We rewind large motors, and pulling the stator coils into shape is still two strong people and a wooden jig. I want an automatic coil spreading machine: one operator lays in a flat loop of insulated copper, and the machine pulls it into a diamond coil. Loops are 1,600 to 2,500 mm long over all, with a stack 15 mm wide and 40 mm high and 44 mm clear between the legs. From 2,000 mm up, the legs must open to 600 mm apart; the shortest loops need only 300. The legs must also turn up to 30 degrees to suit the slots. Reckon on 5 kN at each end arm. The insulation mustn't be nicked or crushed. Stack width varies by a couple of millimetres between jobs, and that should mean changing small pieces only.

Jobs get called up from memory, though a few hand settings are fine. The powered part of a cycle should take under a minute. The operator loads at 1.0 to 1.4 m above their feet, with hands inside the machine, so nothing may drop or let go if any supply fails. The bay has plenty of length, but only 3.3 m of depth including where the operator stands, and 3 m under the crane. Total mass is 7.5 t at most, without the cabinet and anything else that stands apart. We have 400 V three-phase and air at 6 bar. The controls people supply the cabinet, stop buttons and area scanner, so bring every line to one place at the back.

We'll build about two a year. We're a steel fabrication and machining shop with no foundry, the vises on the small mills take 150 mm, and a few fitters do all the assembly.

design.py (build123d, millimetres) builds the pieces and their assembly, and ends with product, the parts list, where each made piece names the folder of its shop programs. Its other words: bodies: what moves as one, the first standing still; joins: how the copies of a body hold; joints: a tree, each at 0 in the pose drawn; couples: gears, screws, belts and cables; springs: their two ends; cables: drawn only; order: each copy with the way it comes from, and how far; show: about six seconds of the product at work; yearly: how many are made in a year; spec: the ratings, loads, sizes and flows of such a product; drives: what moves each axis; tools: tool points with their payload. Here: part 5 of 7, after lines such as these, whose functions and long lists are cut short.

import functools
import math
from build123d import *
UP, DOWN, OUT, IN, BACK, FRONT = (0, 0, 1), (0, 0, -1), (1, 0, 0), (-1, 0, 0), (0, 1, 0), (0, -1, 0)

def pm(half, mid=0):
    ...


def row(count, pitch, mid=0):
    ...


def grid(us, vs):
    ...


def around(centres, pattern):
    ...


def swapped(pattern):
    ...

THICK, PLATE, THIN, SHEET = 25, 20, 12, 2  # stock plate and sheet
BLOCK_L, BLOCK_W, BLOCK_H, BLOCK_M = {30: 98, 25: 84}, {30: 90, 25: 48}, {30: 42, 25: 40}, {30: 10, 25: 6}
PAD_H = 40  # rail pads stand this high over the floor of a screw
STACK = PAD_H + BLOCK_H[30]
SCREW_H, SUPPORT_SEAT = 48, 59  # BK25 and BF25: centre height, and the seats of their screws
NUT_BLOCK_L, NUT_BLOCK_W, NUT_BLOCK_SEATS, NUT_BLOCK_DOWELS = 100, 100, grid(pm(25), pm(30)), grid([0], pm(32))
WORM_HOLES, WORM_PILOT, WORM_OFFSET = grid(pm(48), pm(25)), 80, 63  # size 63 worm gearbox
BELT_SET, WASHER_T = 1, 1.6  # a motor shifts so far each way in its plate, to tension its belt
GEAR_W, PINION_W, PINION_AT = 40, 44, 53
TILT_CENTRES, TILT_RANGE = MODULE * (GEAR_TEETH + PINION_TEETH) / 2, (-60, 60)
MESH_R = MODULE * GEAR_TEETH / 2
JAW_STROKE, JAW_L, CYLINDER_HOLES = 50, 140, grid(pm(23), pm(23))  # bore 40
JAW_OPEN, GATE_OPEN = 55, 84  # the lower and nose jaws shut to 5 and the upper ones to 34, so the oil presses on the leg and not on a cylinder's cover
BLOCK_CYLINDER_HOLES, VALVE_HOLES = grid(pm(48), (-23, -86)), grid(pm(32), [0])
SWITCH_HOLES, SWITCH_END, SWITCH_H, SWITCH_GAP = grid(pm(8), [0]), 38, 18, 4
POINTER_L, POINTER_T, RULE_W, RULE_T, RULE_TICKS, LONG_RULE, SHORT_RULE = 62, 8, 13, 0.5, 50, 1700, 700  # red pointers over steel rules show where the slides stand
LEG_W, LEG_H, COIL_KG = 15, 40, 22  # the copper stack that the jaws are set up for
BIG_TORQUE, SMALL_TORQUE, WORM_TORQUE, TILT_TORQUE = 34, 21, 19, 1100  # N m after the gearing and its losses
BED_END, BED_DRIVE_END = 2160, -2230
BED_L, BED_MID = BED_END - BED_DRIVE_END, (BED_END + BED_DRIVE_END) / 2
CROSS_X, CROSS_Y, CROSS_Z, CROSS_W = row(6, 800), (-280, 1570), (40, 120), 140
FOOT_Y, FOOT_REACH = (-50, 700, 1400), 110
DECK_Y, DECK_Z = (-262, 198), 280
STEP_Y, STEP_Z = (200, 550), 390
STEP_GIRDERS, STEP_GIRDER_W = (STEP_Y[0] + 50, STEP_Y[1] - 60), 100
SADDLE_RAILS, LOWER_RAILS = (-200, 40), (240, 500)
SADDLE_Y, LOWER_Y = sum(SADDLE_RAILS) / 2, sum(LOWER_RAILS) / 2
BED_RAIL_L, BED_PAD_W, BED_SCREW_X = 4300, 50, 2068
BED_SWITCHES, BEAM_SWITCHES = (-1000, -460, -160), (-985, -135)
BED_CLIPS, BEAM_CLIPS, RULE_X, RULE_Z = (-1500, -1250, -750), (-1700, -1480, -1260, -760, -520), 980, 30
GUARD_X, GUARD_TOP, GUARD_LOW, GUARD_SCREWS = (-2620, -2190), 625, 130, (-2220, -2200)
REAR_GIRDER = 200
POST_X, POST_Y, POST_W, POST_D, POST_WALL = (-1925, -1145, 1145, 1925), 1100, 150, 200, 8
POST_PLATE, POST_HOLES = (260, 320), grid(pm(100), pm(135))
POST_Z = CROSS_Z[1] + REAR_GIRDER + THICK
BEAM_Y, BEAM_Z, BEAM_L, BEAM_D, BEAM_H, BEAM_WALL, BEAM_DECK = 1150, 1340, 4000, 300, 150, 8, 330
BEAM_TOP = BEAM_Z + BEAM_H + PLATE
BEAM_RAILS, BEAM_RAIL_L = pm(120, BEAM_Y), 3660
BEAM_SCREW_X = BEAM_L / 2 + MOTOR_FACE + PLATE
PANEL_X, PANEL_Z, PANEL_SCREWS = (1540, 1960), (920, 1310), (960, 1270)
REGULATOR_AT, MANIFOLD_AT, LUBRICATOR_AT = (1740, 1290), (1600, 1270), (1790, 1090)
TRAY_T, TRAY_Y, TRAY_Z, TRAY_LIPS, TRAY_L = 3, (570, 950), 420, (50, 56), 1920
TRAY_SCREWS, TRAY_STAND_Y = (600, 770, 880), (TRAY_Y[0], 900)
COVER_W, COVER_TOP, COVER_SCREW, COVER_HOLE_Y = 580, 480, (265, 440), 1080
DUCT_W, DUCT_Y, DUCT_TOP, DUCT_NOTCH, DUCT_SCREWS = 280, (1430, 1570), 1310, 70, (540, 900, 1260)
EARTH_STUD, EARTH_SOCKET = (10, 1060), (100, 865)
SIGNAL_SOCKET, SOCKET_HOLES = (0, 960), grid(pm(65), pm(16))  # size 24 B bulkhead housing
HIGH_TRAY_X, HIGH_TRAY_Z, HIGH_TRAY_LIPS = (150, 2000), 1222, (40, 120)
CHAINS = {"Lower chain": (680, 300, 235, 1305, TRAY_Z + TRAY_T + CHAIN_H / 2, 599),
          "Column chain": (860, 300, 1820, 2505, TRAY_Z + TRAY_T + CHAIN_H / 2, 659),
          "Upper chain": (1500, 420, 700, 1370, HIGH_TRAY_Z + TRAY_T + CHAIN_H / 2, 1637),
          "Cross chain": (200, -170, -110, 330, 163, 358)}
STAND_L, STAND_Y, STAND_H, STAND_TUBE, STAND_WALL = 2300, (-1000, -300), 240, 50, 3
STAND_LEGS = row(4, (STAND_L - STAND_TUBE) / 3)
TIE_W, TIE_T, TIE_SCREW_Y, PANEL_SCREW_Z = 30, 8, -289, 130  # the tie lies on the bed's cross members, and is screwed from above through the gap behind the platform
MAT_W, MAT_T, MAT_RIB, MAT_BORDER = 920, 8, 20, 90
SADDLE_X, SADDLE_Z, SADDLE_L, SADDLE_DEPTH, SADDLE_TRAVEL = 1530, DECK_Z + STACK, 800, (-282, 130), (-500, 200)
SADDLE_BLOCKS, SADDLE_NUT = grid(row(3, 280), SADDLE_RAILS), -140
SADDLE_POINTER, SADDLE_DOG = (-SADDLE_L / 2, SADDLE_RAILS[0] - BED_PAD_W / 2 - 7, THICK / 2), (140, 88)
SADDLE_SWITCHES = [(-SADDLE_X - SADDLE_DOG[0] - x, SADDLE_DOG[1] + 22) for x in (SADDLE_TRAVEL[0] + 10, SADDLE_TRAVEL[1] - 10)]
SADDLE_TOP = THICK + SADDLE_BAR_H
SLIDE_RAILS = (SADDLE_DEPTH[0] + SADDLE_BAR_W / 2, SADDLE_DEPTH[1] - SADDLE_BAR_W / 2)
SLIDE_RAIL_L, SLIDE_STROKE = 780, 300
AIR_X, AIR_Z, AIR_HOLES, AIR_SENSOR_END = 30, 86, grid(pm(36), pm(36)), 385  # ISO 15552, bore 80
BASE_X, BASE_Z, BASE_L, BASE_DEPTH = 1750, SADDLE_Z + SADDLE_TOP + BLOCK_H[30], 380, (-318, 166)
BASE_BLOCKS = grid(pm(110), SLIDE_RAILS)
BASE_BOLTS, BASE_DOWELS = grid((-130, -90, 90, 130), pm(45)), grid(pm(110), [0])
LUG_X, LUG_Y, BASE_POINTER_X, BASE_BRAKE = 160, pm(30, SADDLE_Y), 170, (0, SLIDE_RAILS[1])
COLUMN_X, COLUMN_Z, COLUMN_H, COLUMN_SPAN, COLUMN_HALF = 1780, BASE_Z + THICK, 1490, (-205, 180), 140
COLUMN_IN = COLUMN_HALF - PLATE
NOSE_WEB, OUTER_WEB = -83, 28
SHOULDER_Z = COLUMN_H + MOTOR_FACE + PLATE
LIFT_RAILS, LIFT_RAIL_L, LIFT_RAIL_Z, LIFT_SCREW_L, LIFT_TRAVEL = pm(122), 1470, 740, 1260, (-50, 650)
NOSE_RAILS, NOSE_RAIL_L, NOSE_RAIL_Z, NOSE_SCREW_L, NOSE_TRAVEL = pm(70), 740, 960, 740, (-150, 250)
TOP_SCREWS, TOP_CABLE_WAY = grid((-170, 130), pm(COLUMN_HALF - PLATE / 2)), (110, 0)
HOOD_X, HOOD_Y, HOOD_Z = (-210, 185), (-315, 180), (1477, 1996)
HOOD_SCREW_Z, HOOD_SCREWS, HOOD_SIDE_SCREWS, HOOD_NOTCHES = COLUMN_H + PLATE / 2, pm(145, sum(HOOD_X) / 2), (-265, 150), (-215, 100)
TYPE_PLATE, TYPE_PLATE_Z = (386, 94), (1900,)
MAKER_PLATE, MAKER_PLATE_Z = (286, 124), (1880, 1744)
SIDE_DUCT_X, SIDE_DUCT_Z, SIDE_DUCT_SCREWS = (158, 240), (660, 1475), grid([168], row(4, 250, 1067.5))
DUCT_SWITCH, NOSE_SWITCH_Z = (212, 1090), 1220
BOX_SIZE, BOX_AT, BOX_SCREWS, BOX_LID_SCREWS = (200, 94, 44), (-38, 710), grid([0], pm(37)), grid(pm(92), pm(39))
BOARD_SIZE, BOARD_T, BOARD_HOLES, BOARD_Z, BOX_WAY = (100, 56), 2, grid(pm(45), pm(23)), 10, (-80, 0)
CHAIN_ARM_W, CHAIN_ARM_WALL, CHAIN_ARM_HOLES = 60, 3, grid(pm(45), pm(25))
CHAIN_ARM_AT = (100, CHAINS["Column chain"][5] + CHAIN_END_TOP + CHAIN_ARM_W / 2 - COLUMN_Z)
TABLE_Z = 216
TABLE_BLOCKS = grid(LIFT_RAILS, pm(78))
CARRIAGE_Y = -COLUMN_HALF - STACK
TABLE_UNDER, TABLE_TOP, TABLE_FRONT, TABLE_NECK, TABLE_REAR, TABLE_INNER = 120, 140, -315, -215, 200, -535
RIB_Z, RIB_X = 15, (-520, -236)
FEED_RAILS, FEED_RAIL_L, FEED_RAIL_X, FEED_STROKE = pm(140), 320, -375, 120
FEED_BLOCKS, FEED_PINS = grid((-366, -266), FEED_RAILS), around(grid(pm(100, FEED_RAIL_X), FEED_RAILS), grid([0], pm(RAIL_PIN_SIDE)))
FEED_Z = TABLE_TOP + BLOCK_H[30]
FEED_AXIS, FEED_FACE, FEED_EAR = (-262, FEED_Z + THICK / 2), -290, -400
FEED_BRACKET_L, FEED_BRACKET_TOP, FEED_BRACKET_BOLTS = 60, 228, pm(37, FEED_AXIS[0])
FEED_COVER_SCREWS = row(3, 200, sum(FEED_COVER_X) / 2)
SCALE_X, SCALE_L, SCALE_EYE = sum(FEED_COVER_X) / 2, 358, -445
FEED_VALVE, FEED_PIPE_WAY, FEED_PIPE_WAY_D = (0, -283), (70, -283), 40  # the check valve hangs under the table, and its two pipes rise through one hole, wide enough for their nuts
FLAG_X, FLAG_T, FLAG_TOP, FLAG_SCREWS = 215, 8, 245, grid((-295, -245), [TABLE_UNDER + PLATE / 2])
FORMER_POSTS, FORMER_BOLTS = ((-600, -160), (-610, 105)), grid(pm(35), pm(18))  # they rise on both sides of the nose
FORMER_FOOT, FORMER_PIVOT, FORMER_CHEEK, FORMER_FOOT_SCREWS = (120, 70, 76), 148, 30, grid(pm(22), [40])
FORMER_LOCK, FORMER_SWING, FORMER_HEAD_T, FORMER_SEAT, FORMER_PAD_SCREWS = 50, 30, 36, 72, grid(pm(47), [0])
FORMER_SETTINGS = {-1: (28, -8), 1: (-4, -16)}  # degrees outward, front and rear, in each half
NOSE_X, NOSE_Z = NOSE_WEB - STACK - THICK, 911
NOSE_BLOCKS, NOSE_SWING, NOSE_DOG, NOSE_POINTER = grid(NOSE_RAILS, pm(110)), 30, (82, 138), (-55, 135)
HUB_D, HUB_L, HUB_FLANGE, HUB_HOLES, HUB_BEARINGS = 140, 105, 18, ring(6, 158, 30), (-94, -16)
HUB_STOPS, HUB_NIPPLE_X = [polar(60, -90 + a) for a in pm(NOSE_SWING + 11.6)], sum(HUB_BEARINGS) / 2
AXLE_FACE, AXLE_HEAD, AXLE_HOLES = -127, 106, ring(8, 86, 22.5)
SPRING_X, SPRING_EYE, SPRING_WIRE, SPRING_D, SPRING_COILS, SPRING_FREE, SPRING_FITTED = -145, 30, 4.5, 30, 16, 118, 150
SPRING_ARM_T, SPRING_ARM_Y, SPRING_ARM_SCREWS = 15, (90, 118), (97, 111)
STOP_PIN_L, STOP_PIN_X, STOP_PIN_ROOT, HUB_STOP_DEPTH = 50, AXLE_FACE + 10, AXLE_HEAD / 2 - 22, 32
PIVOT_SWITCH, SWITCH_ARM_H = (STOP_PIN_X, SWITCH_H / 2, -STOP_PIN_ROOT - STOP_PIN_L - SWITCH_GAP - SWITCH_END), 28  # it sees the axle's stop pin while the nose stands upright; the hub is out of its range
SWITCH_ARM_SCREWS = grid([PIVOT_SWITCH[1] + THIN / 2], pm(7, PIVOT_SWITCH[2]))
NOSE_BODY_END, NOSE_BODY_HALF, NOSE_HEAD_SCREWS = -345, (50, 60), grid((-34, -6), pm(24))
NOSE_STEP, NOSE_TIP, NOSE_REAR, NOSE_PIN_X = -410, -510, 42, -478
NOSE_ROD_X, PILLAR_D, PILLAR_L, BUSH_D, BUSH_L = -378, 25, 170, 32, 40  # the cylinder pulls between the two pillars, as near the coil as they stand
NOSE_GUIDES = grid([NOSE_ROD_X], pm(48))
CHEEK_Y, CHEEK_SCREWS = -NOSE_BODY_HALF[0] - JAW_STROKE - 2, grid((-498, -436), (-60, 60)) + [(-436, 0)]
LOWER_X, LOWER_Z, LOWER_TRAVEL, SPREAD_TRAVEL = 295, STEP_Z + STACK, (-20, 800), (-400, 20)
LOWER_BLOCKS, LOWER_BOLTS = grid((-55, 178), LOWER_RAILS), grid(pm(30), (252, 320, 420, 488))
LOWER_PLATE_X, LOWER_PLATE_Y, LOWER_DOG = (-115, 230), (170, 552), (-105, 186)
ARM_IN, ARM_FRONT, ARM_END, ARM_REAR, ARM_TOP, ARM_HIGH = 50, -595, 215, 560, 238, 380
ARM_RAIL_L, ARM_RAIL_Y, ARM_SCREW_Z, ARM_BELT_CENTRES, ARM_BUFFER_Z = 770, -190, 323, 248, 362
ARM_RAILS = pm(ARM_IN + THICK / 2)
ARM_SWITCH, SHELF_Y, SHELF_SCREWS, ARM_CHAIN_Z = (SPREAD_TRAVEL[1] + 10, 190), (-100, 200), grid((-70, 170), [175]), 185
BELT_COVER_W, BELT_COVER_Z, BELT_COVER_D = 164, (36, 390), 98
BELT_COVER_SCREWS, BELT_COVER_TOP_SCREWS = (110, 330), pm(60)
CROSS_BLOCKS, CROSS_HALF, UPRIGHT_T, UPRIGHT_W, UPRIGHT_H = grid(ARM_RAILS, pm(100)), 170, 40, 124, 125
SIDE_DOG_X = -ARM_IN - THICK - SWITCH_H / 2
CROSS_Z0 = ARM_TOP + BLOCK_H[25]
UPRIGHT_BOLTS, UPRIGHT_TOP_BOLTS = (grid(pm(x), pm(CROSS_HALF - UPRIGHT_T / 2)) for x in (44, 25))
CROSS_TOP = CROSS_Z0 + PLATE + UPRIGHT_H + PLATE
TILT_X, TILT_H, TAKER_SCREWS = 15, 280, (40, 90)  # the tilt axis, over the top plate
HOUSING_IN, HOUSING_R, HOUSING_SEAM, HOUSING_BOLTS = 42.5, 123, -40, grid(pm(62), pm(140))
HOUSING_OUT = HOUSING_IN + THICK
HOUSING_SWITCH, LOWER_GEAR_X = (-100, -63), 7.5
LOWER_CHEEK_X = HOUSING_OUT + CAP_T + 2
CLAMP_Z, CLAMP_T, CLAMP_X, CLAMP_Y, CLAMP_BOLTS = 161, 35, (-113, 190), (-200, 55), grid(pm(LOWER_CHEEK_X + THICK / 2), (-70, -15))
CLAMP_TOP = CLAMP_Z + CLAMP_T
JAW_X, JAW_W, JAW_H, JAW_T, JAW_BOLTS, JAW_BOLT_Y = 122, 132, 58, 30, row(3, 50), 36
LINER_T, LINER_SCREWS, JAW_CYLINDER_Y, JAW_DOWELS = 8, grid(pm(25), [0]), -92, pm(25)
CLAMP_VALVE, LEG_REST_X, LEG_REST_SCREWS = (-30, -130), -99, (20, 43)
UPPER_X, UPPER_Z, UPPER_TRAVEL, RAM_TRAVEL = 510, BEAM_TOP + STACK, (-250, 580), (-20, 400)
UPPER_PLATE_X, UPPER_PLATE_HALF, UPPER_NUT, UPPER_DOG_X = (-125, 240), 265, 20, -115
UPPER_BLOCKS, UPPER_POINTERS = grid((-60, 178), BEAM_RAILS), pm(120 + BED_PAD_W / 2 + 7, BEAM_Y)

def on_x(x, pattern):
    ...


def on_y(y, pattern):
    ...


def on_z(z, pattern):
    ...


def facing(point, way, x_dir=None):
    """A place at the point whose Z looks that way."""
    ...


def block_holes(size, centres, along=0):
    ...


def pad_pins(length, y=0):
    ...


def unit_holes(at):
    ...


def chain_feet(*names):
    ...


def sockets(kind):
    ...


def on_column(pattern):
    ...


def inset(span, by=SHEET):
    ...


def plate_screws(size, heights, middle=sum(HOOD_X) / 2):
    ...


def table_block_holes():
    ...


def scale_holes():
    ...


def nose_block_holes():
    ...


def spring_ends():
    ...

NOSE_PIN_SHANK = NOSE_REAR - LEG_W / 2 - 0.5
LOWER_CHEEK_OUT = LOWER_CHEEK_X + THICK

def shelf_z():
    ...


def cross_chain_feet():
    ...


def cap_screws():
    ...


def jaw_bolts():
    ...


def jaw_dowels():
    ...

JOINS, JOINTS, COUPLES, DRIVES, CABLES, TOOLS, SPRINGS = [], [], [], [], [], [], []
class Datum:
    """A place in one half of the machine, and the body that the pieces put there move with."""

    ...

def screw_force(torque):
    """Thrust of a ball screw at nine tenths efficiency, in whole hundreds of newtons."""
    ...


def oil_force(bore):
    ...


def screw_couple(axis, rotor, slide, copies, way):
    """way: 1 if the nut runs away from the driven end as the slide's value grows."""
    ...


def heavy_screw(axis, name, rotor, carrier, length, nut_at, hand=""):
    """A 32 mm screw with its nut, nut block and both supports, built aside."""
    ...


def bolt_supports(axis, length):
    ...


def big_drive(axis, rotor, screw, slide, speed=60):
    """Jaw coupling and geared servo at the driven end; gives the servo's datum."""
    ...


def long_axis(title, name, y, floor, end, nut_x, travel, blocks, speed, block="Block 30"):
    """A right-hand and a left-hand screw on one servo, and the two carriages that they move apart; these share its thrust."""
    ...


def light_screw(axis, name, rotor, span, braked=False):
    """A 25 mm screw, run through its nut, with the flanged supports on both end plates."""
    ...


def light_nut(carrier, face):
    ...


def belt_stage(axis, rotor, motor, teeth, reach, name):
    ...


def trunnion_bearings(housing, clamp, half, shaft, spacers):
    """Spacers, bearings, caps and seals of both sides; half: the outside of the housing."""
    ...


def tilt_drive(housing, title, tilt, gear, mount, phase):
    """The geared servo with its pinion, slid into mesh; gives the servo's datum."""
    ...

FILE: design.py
def build_frame():
    bed = Datum()
    crosses = bed.puts("Cross member", [(x, CROSS_Y[1], sum(CROSS_Z) / 2) for x in CROSS_X])
    for x, cross in zip(CROSS_X, crosses):
        bed.put("Cross cap", (x, CROSS_Y[0], CROSS_Z[1]), FRONT, weld=[cross])
        bed.puts("Foot plate", [Pos(x, y, CROSS_Z[0]) * Rot(0, 0, 180 * (x > 0)) for y in FOOT_Y], DOWN, weld=[cross])
    girders = {}
    for name, top, places in (("Front", DECK_Z, (DECK_Y[0] + 70, SADDLE_RAILS[1])), ("Step", STEP_Z, STEP_GIRDERS)):
        girders[name] = [bed.put(f"{name} girder", (BED_MID, y, (CROSS_Z[1] + top - PLATE) / 2), weld=crosses) for y in places]
    rear = bed.put("Rear girder", (BED_MID, POST_Y, CROSS_Z[1] + REAR_GIRDER / 2), weld=crosses)
    for x, cross in zip(CROSS_X, crosses):
        bed.put("Step web", (x, 0, 0), travel=260, weld=[cross, *girders["Step"]])
        bed.put("Tray stand", (x, 0, TRAY_Z), travel=320, weld=[cross, girders["Step"][1], rear])
    pads = {}
    for name, z, rails, y in (("Step", STEP_Z, LOWER_RAILS, LOWER_Y), ("Front", DECK_Z, SADDLE_RAILS, SADDLE_Y)):
        deck = bed.put(f"{name} deck", (0, 0, z), travel=200, weld=girders[name])
        pads[name] = bed.puts("Bed pad", [(0, v, z) for v in rails], weld=[deck])
        bed.put("Motor plate", (BED_DRIVE_END, y, z + SCREW_H), IN, weld=[deck])
    bed.puts("Post pad", [(x, POST_Y, POST_Z - THICK) for x in POST_X], weld=[rear])
    bed.put("Connector plate", (0, CROSS_Y[1], 0), BACK, weld=crosses[2:4])
    feet = [(x - math.copysign(FOOT_REACH, x), y) for x in CROSS_X for y in FOOT_Y]
    bed.puts("Levelling foot", on_z(0, feet), DOWN)
    bed.puts("Foot nut", on_z(CROSS_Z[0], feet), [(0, 0, 56), (0, -1900, 0)])

    bed.aside()
    beam = bed.put("Beam", (0, BEAM_Y, BEAM_Z + BEAM_H / 2))
    for x, way in ((POST_X[0], IN), (POST_X[-1], OUT)):
        bed.put("Beam diaphragm", (x, BEAM_Y, BEAM_Z + BEAM_WALL), way, weld=[beam])
    deck = bed.put("Beam deck", (0, BEAM_Y, BEAM_TOP), weld=[beam])
    pads["Beam"] = bed.puts("Beam pad", [(0, y, BEAM_TOP) for y in BEAM_RAILS], weld=[deck])
    bed.put("Motor plate", (-BEAM_L / 2, BEAM_Y, BEAM_TOP + SCREW_H), IN, weld=[deck])
    bed.put("Beam rib", (0, BEAM_Y - BEAM_D / 2, BEAM_Z), FRONT, weld=[beam, deck])
    for x in POST_X:
        head = bed.put("Post head", (x, POST_Y, BEAM_Z), DOWN, weld=[beam])
        post = bed.put("Post", Pos(x, POST_Y, BEAM_Z) * Rot(0, 0, 180 * (x < PANEL_X[0])), DOWN, weld=[head])
        bed.put("Post foot", (x, POST_Y, POST_Z), DOWN, weld=[post])
        bed.put("Tray arm", (x, 0, HIGH_TRAY_Z), BACK, weld=[post])
    bed.bring("portal", UP)
    bed.screws(16, 40, on_z(POST_Z + PLATE, around(grid(POST_X, [POST_Y]), POST_HOLES)), UP)

    for name, z, rails, length in (("Front", DECK_Z, SADDLE_RAILS, BED_RAIL_L), ("Step", STEP_Z, LOWER_RAILS, BED_RAIL_L), ("Beam", BEAM_TOP, BEAM_RAILS, BEAM_RAIL_L)):
        for pad, y in zip(pads[name], rails):
            bed.rail_pins(on_z(z + PAD_H, pad_pins(length, y)), pad)
        if name != "Step":
            bed.puts("Long rule", [facing((x, rails[0] - BED_PAD_W / 2, z + RULE_Z), FRONT) for x in pm(RULE_X)], FRONT, 20, glue=pads[name][:1])
    for y, places in ((STEP_Y[0], grid(BED_CLIPS, [STEP_Z - PLATE / 2])), (BEAM_Y - BEAM_DECK / 2, grid(BEAM_CLIPS, [BEAM_TOP - PLATE / 2]))):
        bed.puts("Cable clip", [facing(p, FRONT) for p in on_y(y, places)], FRONT, 20)
        bed.screws(4, 10, on_y(y - 2.5, places), FRONT, True)
    bed.rails("Bed rail", 30, BED_RAIL_L, [(0, y, DECK_Z + PAD_H) for y in SADDLE_RAILS] + [(0, y, STEP_Z + PAD_H) for y in LOWER_RAILS])
    bed.rails("Beam rail", 30, BEAM_RAIL_L, [(0, y, BEAM_TOP + PAD_H) for y in BEAM_RAILS])
    ends = {"motors": [long_axis("saddle", "Bed screw", SADDLE_Y, DECK_Z, BED_SCREW_X, SADDLE_X + SADDLE_NUT, SADDLE_TRAVEL, around([(SADDLE_X, 0)], SADDLE_BLOCKS), 60),
                       long_axis("lower", "Bed screw", LOWER_Y, STEP_Z, BED_SCREW_X, LOWER_X, LOWER_TRAVEL, around([(LOWER_X, 0)], LOWER_BLOCKS), 100, "Long block 30"),
                       long_axis("upper", "Beam screw", BEAM_Y, BEAM_TOP, BEAM_SCREW_X, UPPER_X + UPPER_NUT, UPPER_TRAVEL, around([(UPPER_X, 0)], UPPER_BLOCKS), 100, "Long block 30")]}
    ends["bed switches"] = [bed.switch(facing((x, STEP_Y[0], STEP_Z - PLATE / 2), FRONT)) for x in BED_SWITCHES]
    ends["saddle switches"] = [bed.switch(facing(place, UP, IN), "Top switch") for place in on_z(DECK_Z, SADDLE_SWITCHES)]
    ends["beam switches"] = [bed.switch(facing((x, BEAM_Y - BEAM_DECK / 2, BEAM_TOP - PLATE / 2), FRONT)) for x in BEAM_SWITCHES]
    return ends


def build_trays():
    bed = Datum()
    for side in (-1, 1):
        half = Datum(side=side)
        tray = half.put("Bed tray", (CROSS_X[4], 0, TRAY_Z))
        half.rivet_nuts(5, on_z(TRAY_Z + TRAY_T, chain_feet("Lower chain", "Column chain")), UP, tray)
        half.rivet_nuts(5, on_y(TRAY_Y[0], [COVER_SCREW]), FRONT, tray)
        half.screws(5, 10, on_z(TRAY_Z + TRAY_T, grid(CROSS_X[3:], TRAY_SCREWS)), UP, True)
        tray = half.put("Beam tray", (sum(HIGH_TRAY_X) / 2, 0, HIGH_TRAY_Z))
        half.rivet_nuts(5, on_z(HIGH_TRAY_Z + TRAY_T, chain_feet("Upper chain")), UP, tray)
        half.screws(5, 10, on_z(HIGH_TRAY_Z + TRAY_T, grid(POST_X[2:], pm(25, sum(DUCT_Y) / 2))), UP, True)
    bed.put("Centre cover")
    bed.screws(5, 12, on_y(TRAY_Y[0] - SHEET, grid(pm(COVER_SCREW[0]), COVER_SCREW[1:])), FRONT, True)
    bed.screws(5, 10, on_z(COVER_TOP, grid(pm(COVER_SCREW[0]), [DUCT_Y[1] + THIN / 2])), UP, True)
    for name, places in (("Hose socket", sockets("hose")), ("Power socket", sockets("power")), ("Earth socket", [EARTH_SOCKET]), ("Signal socket", [SIGNAL_SOCKET])):
        bed.puts(name, [facing(p, BACK) for p in on_y(DUCT_Y[1] + THIN, places)], BACK, 50)
    bed.screws(4, 16, on_y(DUCT_Y[1] + THIN + 5, around([SIGNAL_SOCKET], SOCKET_HOLES)), BACK)
    bed.washers("Earth washer", on_y(DUCT_Y[1], [EARTH_STUD]), FRONT)
    bed.put("Earth lug", facing(*on_y(DUCT_Y[1] - 1, [EARTH_STUD]), FRONT), FRONT, 20)
    bed.screws(8, 16, on_y(DUCT_Y[1] - 3, [EARTH_STUD]), FRONT)
    bed.put("Duct", come=FRONT, travel=160)
    for side in (-1, 1):
        bed.screws(5, 10, on_x(side * DUCT_W / 2, grid([DUCT_Y[1] + THIN / 2], DUCT_SCREWS)), (side, 0, 0), True)
    panel = bed.at((0, POST_Y - POST_D / 2, 0))
    sheet = panel.put("Air panel", come=FRONT)
    panel.screws(6, 12, on_y(-4, grid(POST_X[-1:], PANEL_SCREWS)), FRONT, True)
    for name, at in (("Filter regulator", REGULATOR_AT), ("Air valves", MANIFOLD_AT), ("Lubricator", LUBRICATOR_AT)):
        panel.rivet_nuts(5, on_y(-4, unit_holes(at)), FRONT, sheet)
        panel.put(name, (at[0], -4, at[1]), FRONT)
        panel.screws(5, 12, on_y(-7, unit_holes(at)), FRONT, True)


def lay_chains(side):
    half = Datum(side=side)
    for name, carriage in (("Lower chain", "lower carriage"), ("Column chain", "column"), ("Upper chain", "upper carriage")):
        half.chain(name, (0, CHAINS[name][0], 0), half.named(carriage))


def build_guard():
    bed = Datum()
    bed.aside()
    roof = bed.put("Guard roof")
    sides = [bed.put("Guard side", (0, y, 0), way, weld=[roof]) for y, way in ((DECK_Y[1], FRONT), (STEP_Y[1], BACK))]
    guard = bed.put("Motor guard", come=FRONT, weld=sides[:1])
    bed.put("Guard end", (GUARD_X[0], 0, 0), IN, weld=[guard])
    bed.put("Guard apron", (GUARD_X[1] - SHEET, 0, 0), OUT, weld=[guard])
    bed.bring("guard", UP, 720)
    bed.screws(6, 12, on_y(DECK_Y[0] - SHEET, grid(GUARD_SCREWS, [DECK_Z - PLATE / 2])), FRONT, True)
    bed.screws(6, 12, on_y(STEP_Y[1] + SHEET, grid(GUARD_SCREWS, [STEP_Z - PLATE / 2])), BACK, True)


def build_platform():
    bed, lines, decks = Datum(), inset(STAND_Y, STAND_TUBE / 2), []
    for side in (-1, 1):
        stand = Datum(side=side).at((STAND_L / 2, 0, 0))
        stand.aside()
        rails = stand.puts("Platform rail", [(0, y, STAND_H - STAND_TUBE / 2) for y in lines])
        stand.puts("Platform joist", [Pos(x, sum(STAND_Y) / 2, STAND_H - STAND_TUBE / 2) * Rot(0, 0, 90) for x in STAND_LEGS], weld=rails)
        legs = [stand.puts("Platform leg", [(x, y, 0) for x in STAND_LEGS], DOWN, weld=[rail]) for y, rail in zip(lines, rails)]
        stand.put("Platform tie", (0, STAND_Y[1], CROSS_Z[1]), BACK, weld=legs[1])
        decks.append(stand.put("Platform deck", (0, 0, STAND_H), weld=rails))
        for x, leg in zip(STAND_LEGS, legs[0]):
            stand.rivet_nuts(5, [(x, STAND_Y[0] + STAND_TUBE, PANEL_SCREW_Z)], BACK, leg)
        stand.put("Platform panel", (0, STAND_Y[0] + STAND_TUBE, 0), DOWN, 200)
        stand.screws(5, 12, on_y(STAND_Y[0] + STAND_TUBE + SHEET, grid(STAND_LEGS, [PANEL_SCREW_Z])), BACK, True)
        stand.bring(stand.named("platform"), FRONT)
        Datum(side=side).screws(8, 25, on_z(CROSS_Z[1] + TIE_T, grid(CROSS_X[3:], [TIE_SCREW_Y])), UP, travel=170)
    for x in row(5, MAT_W):
        bed.put("Mat", (x, STAND_Y[0], STAND_H + STAND_WALL), travel=30, glue=[deck for deck, side in zip(decks, (-1, 1)) if x * side >= 0])


def build_saddle(side):
    half = Datum(side=side)
    saddle = half.at((SADDLE_X, 0, SADDLE_Z), half.named("saddle carriage"))
    slide = half.named("column slide")
    base = saddle.at((BASE_X - SADDLE_X, 0, BASE_Z - SADDLE_Z)).joint(slide, "slide", OUT, (-SLIDE_STROKE, 0), half.named("column"))
    saddle.aside()
    deck = saddle.put("Saddle deck")
    bars = saddle.puts("Saddle bar", [(0, y, THICK) for y in SLIDE_RAILS], weld=[deck])
    saddle.put("Cylinder bulkhead", (AIR_X, SADDLE_Y, AIR_Z), weld=[deck])
    if side < 0:
        saddle.dog("saddle travel", (*SADDLE_DOG, 0), DOWN, STACK - SWITCH_H - SWITCH_GAP)
    saddle.bring(half.named("saddle"), UP)
    saddle.screws(10, 40, on_z(THICK, block_holes(30, SADDLE_BLOCKS)), UP)
    saddle.screws(8, 35, on_z(THICK, around([(SADDLE_NUT, SADDLE_Y)], NUT_BLOCK_SEATS)), UP)
    saddle.dowels(on_z(0, around([(SADDLE_NUT, SADDLE_Y)], NUT_BLOCK_DOWELS)), UP, deck)
    saddle.pointer(facing(SADDLE_POINTER, IN, FRONT))
    saddle.put("Short rule", facing(((SADDLE_L - SHORT_RULE) / 2, SADDLE_DEPTH[0], SADDLE_TOP - 10), FRONT), FRONT, 20, glue=bars[:1])
    saddle.rails("Slide rail", 30, SLIDE_RAIL_L, [(0, y, SADDLE_TOP) for y in SLIDE_RAILS])
    mount = facing((AIR_X, SADDLE_Y, AIR_Z), OUT)
    cylinder = saddle.unit(["Air cylinder"], ["Air piston"], base.body, mount, [(-380, 0, 0), (0, 0, 150)])
    saddle.screws(10, 35, on_x(AIR_X + PLATE, around([(SADDLE_Y, AIR_Z)], AIR_HOLES)), OUT)
    saddle.drive(slide, cylinder, 2700, 3000, 100, True)
    base.at((0, 0, -BLOCK_H[30])).blocks(BASE_BLOCKS, BASE_L / 2, brake=BASE_BRAKE)
    plate = base.put("Column base")
    base.screws(10, 30, on_z(THICK - 11, block_holes(30, BASE_BLOCKS + [BASE_BRAKE])), UP)
    base.put("Rod lug", (LUG_X, SADDLE_Y, 0), OUT)
    base.screws(10, 30, on_z(THICK - 11, grid([LUG_X], LUG_Y)), UP)
    base.screws(12, 45, [(LUG_X + THICK / 2, SADDLE_Y, SADDLE_Z + AIR_Z - BASE_Z)], OUT)
    base.dowels(on_z(THICK, BASE_DOWELS), UP, plate)
    base.pointer(facing((BASE_POINTER_X, BASE_DEPTH[0], THICK / 2), FRONT))
    return saddle


def build_column(side):
    column = Datum(Datum(side=side).named("column"), side).at((COLUMN_X, 0, COLUMN_Z))
    column.aside()
    foot = column.put("Column foot")
    webs = [column.put("Nose web", (NOSE_WEB, 0, 0), weld=[foot]), column.put("Outer web", (OUTER_WEB, 0, 0), weld=[foot])]
    nose_floor = column.at(facing((NOSE_WEB, 0, 0), IN, UP))
    nose_floor.puts("Nose pad", [(NOSE_RAIL_Z, y, 0) for y in NOSE_RAILS], weld=webs[:1])
    front = column.put("Column front", (0, PLATE / 2 - COLUMN_HALF, 0), FRONT, weld=[foot, *webs])
    column.put("Column back", (0, COLUMN_HALF - PLATE / 2, 0), BACK, weld=[foot, *webs])
    lift_face = column.at(facing((0, -COLUMN_HALF, 0), FRONT, UP))
    lift_face.puts("Lift pad", [(LIFT_RAIL_Z, y, 0) for y in LIFT_RAILS], weld=[front])
    column.put("Short rule", facing((COLUMN_SPAN[0] + 1 + RULE_W / 2, -COLUMN_IN, NOSE_Z + NOSE_POINTER[1] + sum(NOSE_TRAVEL) / 2), BACK, UP), IN, 20, glue=[front])
    column.bring(column.named("column weldment"), UP, 60)
    for way in (-1, 1):
        column.screws(16, 45, on_z(THICK, on_column([bolt for bolt in BASE_BOLTS if bolt[0] * way > 0])), UP, come=[(0, 0, 60), (200 * way, 0, 0)])

    table = column.at((0, 0, TABLE_Z)).joint(column.named("former lift"), "slide", UP, LIFT_TRAVEL, column.named("former table"))
    nose = column.at((NOSE_X, 0, NOSE_Z)).joint(column.named("nose lift"), "slide", UP, NOSE_TRAVEL, column.named("nose slide"))
    lift_face.stops(TABLE_Z, LIFT_TRAVEL)
    nose_floor.stops(NOSE_Z, NOSE_TRAVEL)
    lifts = []
    for title, kind, face, carriage, height, rails, length, middle, blocks, screw_l in (
            ("former", "Lift", lift_face, table, TABLE_Z, LIFT_RAILS, LIFT_RAIL_L, LIFT_RAIL_Z, TABLE_BLOCKS, LIFT_SCREW_L),
            ("nose", "Nose", nose_floor, nose, NOSE_Z, NOSE_RAILS, NOSE_RAIL_L, NOSE_RAIL_Z, NOSE_BLOCKS, NOSE_SCREW_L)):
        face.rails(f"{kind} rail", 30, length, [(middle, y, PAD_H) for y in rails])
        face.at((height, 0, PAD_H), carriage.body).blocks(swapped(blocks), COLUMN_H - height)
        axis, rotor = face.at(Pos(SHOULDER_Z, 0, SCREW_H) * Rot(0, 0, 180)), column.named(f"{title} screw")
        axis.joint(rotor, "hinge", OUT)
        copies = heavy_screw(axis, f"{kind} screw", rotor, carriage.body, screw_l, SHOULDER_Z - height)
        axis.bring(f"{rotor} set", UP)
        bolt_supports(axis, screw_l)
        screw_couple(axis, rotor, column.named(f"{title} lift"), copies, -1)
        lifts.append((axis, rotor, copies[0], column.named(f"{title} lift")))
    top = column.put("Column top", (0, 0, COLUMN_H))
    column.put("Top grommet", (*TOP_CABLE_WAY, COLUMN_H + PLATE), travel=40, press=[top])
    column.screws(10, 35, on_z(COLUMN_H + PLATE, TOP_SCREWS), UP)
    ends = {"column": column, "motors": [big_drive(*lift) for lift in lifts]}
    ends["switches"] = [column.switch(facing((COLUMN_SPAN[0], COLUMN_HALF - PLATE / 2, NOSE_SWITCH_Z), IN, DOWN))]

    arm = column.at((CHAIN_ARM_AT[0], COLUMN_HALF, CHAIN_ARM_AT[1]))
    arm.aside()
    plate = arm.put("Chain arm plate")
    arm.put("Chain arm", facing((0, THIN, 0), UP, BACK), BACK, weld=[plate])
    arm.bring(arm.named("column chain arm"), UP)
    arm.screws(8, 25, on_y(THIN, CHAIN_ARM_HOLES), BACK, travel=800)
    Datum(column.body, side).at((0, CHAINS["Column chain"][0], 0)).take_chain("Column chain", CHAIN_ARM_WALL, 8)
    duct = column.put("Side duct", come=OUT)
    column.rivet_nuts(4, on_y(-COLUMN_HALF - SHEET, around([DUCT_SWITCH], SWITCH_HOLES)), FRONT, duct)
    column.rivet_nuts(4, on_x(SIDE_DUCT_X[1], around([BOX_AT], BOX_SCREWS)), OUT, duct)
    for way, y in zip((FRONT, BACK), pm(COLUMN_HALF + SHEET)):
        column.screws(5, 10, on_y(y, SIDE_DUCT_SCREWS), way, True)
    ends["switches"].append(column.switch(facing((DUCT_SWITCH[0], -COLUMN_HALF - SHEET, DUCT_SWITCH[1]), FRONT), "Top switch", 16))
    box = ends["box"] = column.at(facing((SIDE_DUCT_X[1], *BOX_AT), OUT))
    case = box.put("Junction box")
    box.put("Box grommet", (*BOX_WAY, 3), travel=60, press=[case])
    box.screws(4, 12, on_z(3, BOX_SCREWS), UP, True)
    box.put("Sensor board", Pos(0, 0, BOARD_Z) * Rot(0, 0, 180 * (side < 0)))
    box.screws(3, 6, on_z(BOARD_Z + BOARD_T, BOARD_HOLES), UP)
    box.put("Junction lid", (0, 0, BOX_SIZE[2]))
    box.screws(4, 10, on_z(BOX_SIZE[2] + 4, BOX_LID_SCREWS), UP, True)
    return ends | build_table(table) | build_nose(nose)

def build_hood(side):
    column = Datum(Datum(side=side).named("column"), side).at((COLUMN_X, 0, COLUMN_Z))
    hand, name, size, heights = ("L", "Type plate", TYPE_PLATE, TYPE_PLATE_Z) if side < 0 else ("R", "Maker plate", MAKER_PLATE, MAKER_PLATE_Z)
    column.aside()
    front = column.put(f"Hood front {hand}")
    sides = [column.put("Hood side", (x, 0, 0), way, weld=[front]) for x, way in ((HOOD_X[0], IN), (HOOD_X[1] - SHEET, OUT))]
    column.put("Hood back", (0, HOOD_Y[1], 0), BACK, weld=[front, *sides])
    column.rivet_nuts(4, on_y(HOOD_Y[0], plate_screws(size, heights)), FRONT, front)
    column.puts(name, [(sum(HOOD_X) / 2, HOOD_Y[0], z) for z in heights], FRONT)
    column.screws(4, 10, on_y(HOOD_Y[0] - 1.5, plate_screws(size, heights)), FRONT, True)
    column.bring(column.named("hood"), UP, 450)
    column.screws(6, 12, on_y(HOOD_Y[0], grid(HOOD_SCREWS, [HOOD_SCREW_Z])), FRONT, True)
    for x, way in zip(HOOD_X, (IN, OUT)):
        column.screws(6, 12, on_x(x, grid(HOOD_SIDE_SCREWS, [HOOD_SCREW_Z])), way, True)


def build_table(table):
    table.aside()
    top = table.put("Table", (0, 0, TABLE_UNDER))
    plate = table.put("Carriage plate", (0, CARRIAGE_Y, 0), DOWN, weld=[top])
    gusset = table.put("Table gusset", (RIB_X[1], 0, 0), DOWN, weld=[top, plate])
    end = table.put("Table end rib", (RIB_X[0], 0, 0), DOWN, weld=[top])
    table.put("Table rib", (0, TABLE_NECK, 0), DOWN, weld=[top, gusset, end])
    table.put("Table nose", (TABLE_INNER - 40, 115, TABLE_UNDER), DOWN, weld=[top])
    table.bring(table.named("table weldment"), FRONT, 560)
    table.screws(10, 30, on_y(CARRIAGE_Y - THICK + 11, table_block_holes()), FRONT)
    table.screws(8, 25, on_y(CARRIAGE_Y - THICK + 9, swapped(NUT_BLOCK_SEATS)), FRONT)
    table.dowels(on_y(CARRIAGE_Y, swapped(NUT_BLOCK_DOWELS)), FRONT, plate)
    table.put("Switch flag", (FLAG_X, 0, 0), OUT)
    table.screws(6, 20, on_x(FLAG_X + FLAG_T, FLAG_SCREWS), OUT)
    valve = table.at(facing((*FEED_VALVE, TABLE_UNDER), DOWN))
    valve.put("Check valve")
    valve.screws(6, 40, on_z(30, VALVE_HOLES), UP, travel=130)
    table.rail_pins(on_z(TABLE_TOP, FEED_PINS), top)
    table.rails("Feed rail", 30, FEED_RAIL_L, [(FEED_RAIL_X, y, TABLE_TOP) for y in FEED_RAILS])
    feed = table.named("former feed")
    slide = table.at((0, 0, FEED_Z)).joint(feed, "slide", OUT, (-FEED_STROKE, 0), table.named("feed slide"))
    slide.at((0, 0, -BLOCK_H[30])).blocks(FEED_BLOCKS, TABLE_INNER)
    slide.aside()
    slide.put("Feed slide")
    for (x, y), title, setting in zip(FORMER_POSTS, ("front", "rear"), FORMER_SETTINGS[table.side]):
        sense = -1 if y > 0 else 1
        post = slide.at(Pos(x, y, THICK) * Rot(0, 0, 90 - 90 * sense))
        post.put("Former foot")
        post.screws(10, 40, on_z(-THICK, FORMER_BOLTS), DOWN)
        face = -FORMER_FOOT[1] / 2
        cheek = post.put("Former cheek", (0, face, 0), FRONT)
        post.screws(12, 35, on_y(face - FORMER_CHEEK + 13, FORMER_FOOT_SCREWS), FRONT)
        head = post.at(Pos(0, face, FORMER_PIVOT) * Rot(0, sense * setting, 0)).joint(table.named(f"{title} former"), "hinge", (0, sense, 0), pm(FORMER_SWING, -setting))
        head.aside()
        lever = head.put("Former head")
        head.put("Former pad", Pos(0, FORMER_HEAD_T / 2, FORMER_SEAT) * Rot(0, 0, 180 * (sense < 0 and table.side < 0)))
        head.screws(8, 35, on_z(FORMER_SEAT - 18, around([(0, FORMER_HEAD_T / 2)], FORMER_PAD_SCREWS)), DOWN)
        head.bring(f"{head.body} head", UP)
        head.washers("Spring washer", on_y(-FORMER_CHEEK, grid([0], (0, -FORMER_LOCK))), FRONT)
        head.screws(16, 60, on_y(-FORMER_CHEEK - 4, grid([0], (0, -FORMER_LOCK))), FRONT)
        JOINTS[-1]["holds_by"] = [lever, cheek]
    slide.bring(table.named("formers"), UP, 40)
    slide.screws(10, 30, on_z(THICK - 11, block_holes(30, FEED_BLOCKS)), UP)
    bracket = table.at((FEED_FACE, *FEED_AXIS))
    bracket.put("Feed bracket")
    table.screws(12, 100, on_z(FEED_BRACKET_TOP - 4, grid([FEED_FACE - FEED_BRACKET_L / 2], FEED_BRACKET_BOLTS)), UP)
    cylinder = bracket.unit(["Feed cylinder"], ["Feed piston"], slide.body, facing((0, 0, 0), IN), [(140, 0, 0), (0, -120, 0)])
    bracket.screws(8, 75, on_x(-FEED_BRACKET_L, CYLINDER_HOLES), IN)
    table.drive(feed, cylinder, oil_force(40), oil_force(40), 100, True)
    cover = table.put("Feed cover")
    table.rivet_nuts(4, on_z(FEED_BRACKET_TOP + 2, scale_holes()), UP, cover)
    table.screws(6, 12, on_y(TABLE_FRONT - SHEET, grid(FEED_COVER_SCREWS, [TABLE_UNDER + PLATE / 2])), FRONT, True)
    scale = table.at((SCALE_X, FEED_AXIS[0], FEED_BRACKET_TOP + 2))
    scale.unit(["Feed scale"], ["Scale rod"], slide.body, (0, 0, 0), UP, 40)
    table.screws(4, 12, on_z(FEED_BRACKET_TOP + 6, scale_holes()), UP, True)
    scale.at(body=slide.body).screws(6, 60, [(SCALE_EYE - SCALE_X, 0, 20)], UP)
    return {"table": table, "scale": scale, "feed cylinder": bracket.at(facing((0, 0, 0), IN))}


def build_nose(slide):
    slide.aside()
    plate = slide.put("Nose slide")
    slide.put("Spring arm", come=IN)
    slide.screws(6, 40, on_x(THICK, grid(SPRING_ARM_SCREWS, [0])), OUT)
    slide.put("Switch arm", come=IN)
    slide.screws(5, 35, on_x(THICK, SWITCH_ARM_SCREWS), OUT)
    slide.bring(f"{slide.body} set", IN)
    slide.screws(10, 30, on_x(11, nose_block_holes()), IN, travel=120)
    slide.screws(8, 25, on_x(9, swapped(NUT_BLOCK_SEATS)), IN, travel=120)
    slide.dowels(on_x(THICK, swapped(NUT_BLOCK_DOWELS)), IN, plate)
    slide.dog("nose", (0, *NOSE_DOG), IN, 30)
    slide.pointer(facing((0, *NOSE_POINTER), IN, UP))
    nose = slide.joint(slide.named("nose pivot"), "hinge", OUT, pm(NOSE_SWING), slide.named("nose"), holds_by="load")  # the coil turns it, and its spring brings it back
    slide.aside()
    nose.put("Nose body")
    axle = nose.put("Nose axle", come=OUT)
    nose.screws(8, 25, on_x(-HUB_L - 11, AXLE_HOLES), OUT)
    nose.put("Stop pin", facing((STOP_PIN_X, 0, -STOP_PIN_ROOT), DOWN), DOWN, 50, press=[axle])
    seal = slide.put("Nose seal", facing((-HUB_L, 0, 0), OUT), OUT)
    slide.unit(["Nose cup"], ["Nose cone"], nose.body, facing((HUB_BEARINGS[0], 0, 0), OUT), OUT)
    slide.aside()
    hub = slide.put("Nose hub")
    slide.puts("Stop pin", [facing(p, IN) for p in on_x(HUB_STOP_DEPTH - HUB_L, HUB_STOPS)], IN, 50, press=[hub])
    for way in (FRONT, BACK):
        slide.put("Grease nipple", facing(Vector(HUB_NIPPLE_X, 0, 0) + Vector(way) * HUB_D / 2, way), way, 20)
    slide.bring(slide.named("nose hub"), OUT, 140)
    JOINS.append([seal, hub, "press"])
    slide.unit(["Nose cup"], ["Nose cone"], nose.body, facing((HUB_BEARINGS[1], 0, 0), IN), OUT, 50)
    nose.put("Locknut 60", facing((HUB_BEARINGS[1], 0, 0), OUT), OUT, 30)
    slide.bring(slide.named("nose spindle"), IN)
    lowest, *others = on_x(-HUB_FLANGE, sorted(HUB_HOLES, key=lambda hole: hole[1]))
    slide.screws(8, 35, [lowest], IN, come=[(-45, 0, 0), (0, -30, 0), (-335, 0, 0)])  # it is led round the axle's stop pin, and tightened with the nose swung aside
    slide.screws(8, 35, others, IN, travel=380)
    near, far = spring_ends()
    nose.put("Spring eye", facing(Vector(near) - Vector(BACK) * SPRING_EYE, BACK), BACK, 30)
    slide.put("Spring eye", facing(Vector(far) + Vector(BACK) * SPRING_EYE, FRONT), FRONT, 30)
    SPRINGS.append({"copy": slide.put("Nose spring", facing(near, BACK), travel=40), "from": [nose.body, nose.point(near)], "to": [slide.body, slide.point(far)]})
    head = nose.put("Nose head", come=IN)
    nose.screws(8, 75, on_x(NOSE_STEP, NOSE_HEAD_SCREWS), IN)
    nose.put("Nose pin", facing((NOSE_PIN_X, LEG_W / 2 + NOSE_PIN_SHANK, 0), FRONT), FRONT, 70)
    nose.put("End washer", facing((NOSE_PIN_X, NOSE_REAR, 0), BACK), BACK, 20)
    nose.screws(12, 25, [(NOSE_PIN_X, NOSE_REAR + 6, 0)], BACK)
    for y, way in ((BUSH_L - NOSE_BODY_HALF[0], FRONT), (NOSE_REAR - BUSH_L, BACK)):
        nose.puts("Guide bush", [facing(p, way) for p in on_y(y, NOSE_GUIDES)], way, 50, press=[head])
    jaw = nose.at((0, CHEEK_Y, 0)).joint(slide.named("nose jaw"), "slide", BACK, (0, JAW_STROKE))
    mount = facing((NOSE_ROD_X, NOSE_REAR, 0), FRONT)
    cylinder = nose.unit(["Jaw cylinder"], ["Nose piston"], jaw.body, mount, BACK, 160)
    nose.at(mount).screws(6, 55, on_z(-45, CYLINDER_HOLES), DOWN, travel=170)
    jaw.aside()
    cheek = jaw.put("Nose cheek")
    jaw.put("Nose liner", come=BACK)
    jaw.screws(6, 30, on_y(7 - THICK, CHEEK_SCREWS), FRONT)
    jaw.puts("Guide rod", [facing(p, BACK) for p in on_y(-THICK, NOSE_GUIDES)], BACK, press=[cheek])
    jaw.bring(f"{jaw.body} set", FRONT, 160)
    jaw.screws(12, 30, [(NOSE_ROD_X, 13 - THICK, 0)], FRONT)
    nose.drive(jaw.body, cylinder, round(oil_force(40) - oil_force(22)), round(oil_force(40) - oil_force(22)), 40, True)
    nose.tool(head, (NOSE_PIN_X, 0, 0))
    return {"nose": nose, "nose slide": slide, "pivot switch": slide.switch(facing(PIVOT_SWITCH, FRONT))}


def build_lower(side):
    half = Datum(side=side)
    arm = half.at((LOWER_X, 0, LOWER_Z), half.named("lower carriage"))
    axis = arm.at(facing((0, ARM_FRONT, ARM_SCREW_Z), UP, BACK))
    span, spread, rotor, motor = ARM_END - ARM_FRONT, arm.named("lower spread"), arm.named("arm screw"), arm.named("arm motor")
    arm.aside()
    plate = arm.put("Lower carriage")
    if side < 0:
        arm.dog("lower travel", (*LOWER_DOG, 0), DOWN, STACK + PLATE / 2 - SWITCH_END - SWITCH_GAP)
    arm.bring(f"{arm.body} plate", UP)
    arm.dowels(on_z(0, around([(0, LOWER_Y)], NUT_BLOCK_DOWELS)), UP, plate)
    arm.screws(10, 30, on_z(THICK - 11, block_holes(30, LOWER_BLOCKS)), UP)
    arm.screws(8, 25, on_z(THICK - 9, around([(0, LOWER_Y)], NUT_BLOCK_SEATS)), UP)
    arm.aside()
    floor = arm.put("Arm floor", (0, 0, THICK))
    bulkhead = axis.put("Arm bulkhead", (span, 0, 0), weld=[floor])
    sides = [arm.put("Arm side", (x, 0, 0), way, weld=[floor, bulkhead]) for x, way in zip(ARM_RAILS, (IN, OUT))]
    axis.put("Arm front", come=IN, weld=sides)
    slide = arm.at((0, 0, CROSS_Z0)).joint(spread, "slide", BACK, SPREAD_TRAVEL, arm.named("cross slide"))
    arm.rails("Arm rail", 25, ARM_RAIL_L, [facing((x, ARM_RAIL_Y, ARM_TOP), UP, BACK) for x in ARM_RAILS])
    for y in pm(100):
        arm.at(body=slide.body).puts("Block 25", [facing((x, y, ARM_TOP), UP, BACK) for x in ARM_RAILS], [(0, 245 - y, 0), (0, 0, 160)])
    arm.bring(arm.named("arm"), UP)
    arm.screws(12, 40, on_z(THICK + PLATE, LOWER_BOLTS), UP)
    axis.joint(rotor, "hinge", OUT)
    axis.at((0, 0, -ARM_BELT_CENTRES)).joint(motor, "hinge", OUT)
    axis.put("Stop buffer", facing((0, 0, ARM_BUFFER_Z - ARM_SCREW_Z), OUT), OUT, 30)
    axis.put("Stop buffer", facing((span, 0, ARM_BUFFER_Z - ARM_SCREW_Z), IN), IN, 30)
    carrier = axis.at((-ARM_FRONT, 0, 0), slide.body)
    slide.aside()
    slide.put("Cross slide")
    slide.dog("lower spread", (SIDE_DOG_X, 0, 0), DOWN, CROSS_Z0 - ARM_SWITCH[1] - SWITCH_END - SWITCH_GAP)
    carrier.puts("Upright", [(x, 0, 0) for x in pm(CROSS_HALF - UPRIGHT_T / 2)])
    slide.screws(10, 25, on_z(11, UPRIGHT_BOLTS), DOWN)
    nut = light_nut(carrier, CROSS_HALF)
    slide.bring(f"{slide.body} set", UP)
    slide.screws(6, 20, on_z(PLATE - 7, block_holes(25, CROSS_BLOCKS)), UP)
    screw = light_screw(axis, "Arm screw", rotor, span)
    worm = axis.at(facing((0, 0, -ARM_BELT_CENTRES), IN, FRONT))
    servo = worm.at(facing((68, -WORM_OFFSET, -50), IN, BACK))
    case, _, output = worm.step([servo.copy("Worm servo"), worm.copy("Worm gearbox"), worm.at(body=motor).copy("Worm output")], [(0, 0, -90), (200, 0, 0)])
    worm.washers("Washer M8", on_z(PLATE, WORM_HOLES), UP)
    worm.screws(8, 35, on_z(PLATE + WASHER_T, WORM_HOLES), UP)
    belt_stage(axis, rotor, motor, 32, -ARM_BELT_CENTRES, "Long belt")
    screw_couple(axis, rotor, spread, (screw, nut), 1)
    arm.drive(spread, [case, output], screw_force(WORM_TORQUE), screw_force(2 * WORM_TORQUE), 60, True)
    arm.put("Belt cover", facing((0, ARM_FRONT - 2 - BELT_COVER_D, 0), UP, BACK), FRONT)
    for x, way in zip(pm(BELT_COVER_W / 2), (IN, OUT)):
        arm.screws(5, 10, on_x(x, grid([ARM_FRONT - PLATE / 2], BELT_COVER_SCREWS)), way, True)
    arm.screws(5, 10, on_z(BELT_COVER_Z[1], grid(BELT_COVER_TOP_SCREWS, [ARM_FRONT - PLATE / 2])), UP, True)
    ends = {"arm": arm, "worm servo": servo, "arm switch": arm.switch(facing((-ARM_IN - THICK, *ARM_SWITCH), IN, FRONT))}
    shelf = arm.put("Chain shelf", come=OUT)
    arm.rivet_nuts(5, on_z(shelf_z(), cross_chain_feet()), UP, shelf)
    arm.screws(6, 12, on_x(ARM_IN + THICK + TRAY_T, SHELF_SCREWS), OUT, True)
    arm.chain("Cross chain", Pos(CHAINS["Cross chain"][0], 0, 0) * Rot(0, 0, -90), slide.body)
    arm.put("Lower chain arm")
    arm.screws(6, 12, on_y(ARM_REAR + TRAY_T, grid(ARM_RAILS, [ARM_CHAIN_Z])), BACK, True)
    half.at((0, CHAINS["Lower chain"][0], 0), arm.body).take_chain("Lower chain", TRAY_T, 8)
    top = ends["slide"] = arm.at((0, 0, CROSS_TOP), slide.body)
    top.put("Cross top")
    top.screws(10, 25, on_z(-11, UPRIGHT_TOP_BOLTS), UP)
    top.put("Chain taker")
    top.screws(6, 12, on_x(TILT_X + 92 + TRAY_T, grid(TAKER_SCREWS, [-PLATE / 2])), OUT, True)
    arm.at(Pos(CHAINS["Cross chain"][0], 0, 0) * Rot(0, 0, -90), slide.body).take_chain("Cross chain", TRAY_T, 8)

    housing = ends["housing"] = top.at((TILT_X, 0, TILT_H))
    tilt = arm.named("lower tilt")
    clamp = ends["clamp"] = housing.joint(tilt, "hinge", OUT, TILT_RANGE, arm.named("lower clamp"))
    housing.aside()
    foot = housing.put("Housing foot", (0, 0, -TILT_H))
    walls = housing.puts("Housing wall", [(0, y, 0) for y in pm(HOUSING_R - THIN / 2)], weld=[foot])
    housing.put("Housing motor side", (-HOUSING_OUT, 0, 0), IN, weld=[foot, *walls])
    housing.put("Housing side", (HOUSING_IN, 0, 0), OUT, weld=[foot, *walls])
    gear = clamp.put("Tilt gear", facing((LOWER_GEAR_X - GEAR_W / 2, 0, 0), OUT), travel=250)
    shaft = clamp.put("Lower trunnion", come=OUT, travel=200, press=[gear])
    trunnion_bearings(housing, clamp, HOUSING_OUT, shaft, (2, 1))
    for way, x in ((IN, -LOWER_CHEEK_OUT), (OUT, LOWER_CHEEK_X)):
        clamp.put("Lower cheek", (x, 0, 0), way, 40, press=[shaft])
        end = clamp.at(facing(Vector(way) * LOWER_CHEEK_OUT, way))
        end.put("End washer", travel=20)
        end.screws(12, 25, [(0, 0, 6)], UP)
    ends["tilt servo"] = tilt_drive(housing, "lower", tilt, gear, facing((-HOUSING_OUT, 0, -TILT_CENTRES), OUT, FRONT), -90)
    housing.put("Grease nipple", facing((HOUSING_OUT, 0, -MESH_R), OUT), OUT, 20)
    housing.put("Housing cap", travel=60 + HOUSING_R)
    for y, way in zip(pm(HOUSING_R + SHEET), (FRONT, BACK)):
        housing.screws(5, 10, on_y(y, cap_screws()), way, True)
    ends["housing switch"] = housing.switch(facing((-HOUSING_OUT, *HOUSING_SWITCH), IN, FRONT))
    housing.bring(f"{tilt} housing", UP)
    housing.screws(10, 35, on_z(PLATE - TILT_H, HOUSING_BOLTS), UP)

    table = clamp.put("Clamp table", (0, 0, CLAMP_Z))
    clamp.put("Thrust key", (0, 0, CLAMP_Z), travel=20)
    bench = clamp.at((0, 0, CLAMP_TOP))
    bench.dowels(on_z(0, jaw_dowels()), UP, table)
    bench.screws(12, 45, on_z(-13, CLAMP_BOLTS), UP)
    middle = bench.at((JAW_X, 0, JAW_H / 2))
    jaw = middle.at((0, LEG_W / 2 - JAW_OPEN - LINER_T, 0)).joint(arm.named("lower jaw"), "slide", BACK, (0, JAW_STROKE))
    for part, name, way in ((middle.at((0, LEG_W / 2 + LINER_T, 0)), "Fixed jaw", FRONT), (jaw, "Moving jaw", BACK)):
        part.aside()
        block = part.put(name)
        liner = part.at(facing((0, 0, 0), way))
        liner.put("Jaw liner")
        liner.screws(4, 10, on_z(LINER_T - 4.5, LINER_SCREWS), UP)
        if part is jaw:
            cylinder = middle.unit(["Block cylinder"], ["Block piston"], jaw.body, facing((0, JAW_CYLINDER_Y, 0), BACK, IN), FRONT, 50)
        part.bring(part.named(name.lower()), UP)
    bench.screws(12, 70, on_z(JAW_H - 13, jaw_bolts()), UP)
    bench.screws(10, 60, on_z(40, around([(JAW_X, JAW_CYLINDER_Y)], BLOCK_CYLINDER_HOLES)), UP)
    clamp.drive(jaw.body, cylinder, oil_force(50), oil_force(50), 40, True)
    jaw.tool(block, (0, LINER_T, 0))
    bench.put("Check valve", (*CLAMP_VALVE, 0))
    bench.screws(6, 40, on_z(30, around([CLAMP_VALVE], VALVE_HOLES)), UP, travel=130)
    bench.put("Leg rest", (LEG_REST_X, 0, 0))
    bench.screws(8, 45, on_z(LEG_H - 9, grid([LEG_REST_X], LEG_REST_SCREWS)), UP)
    return ends
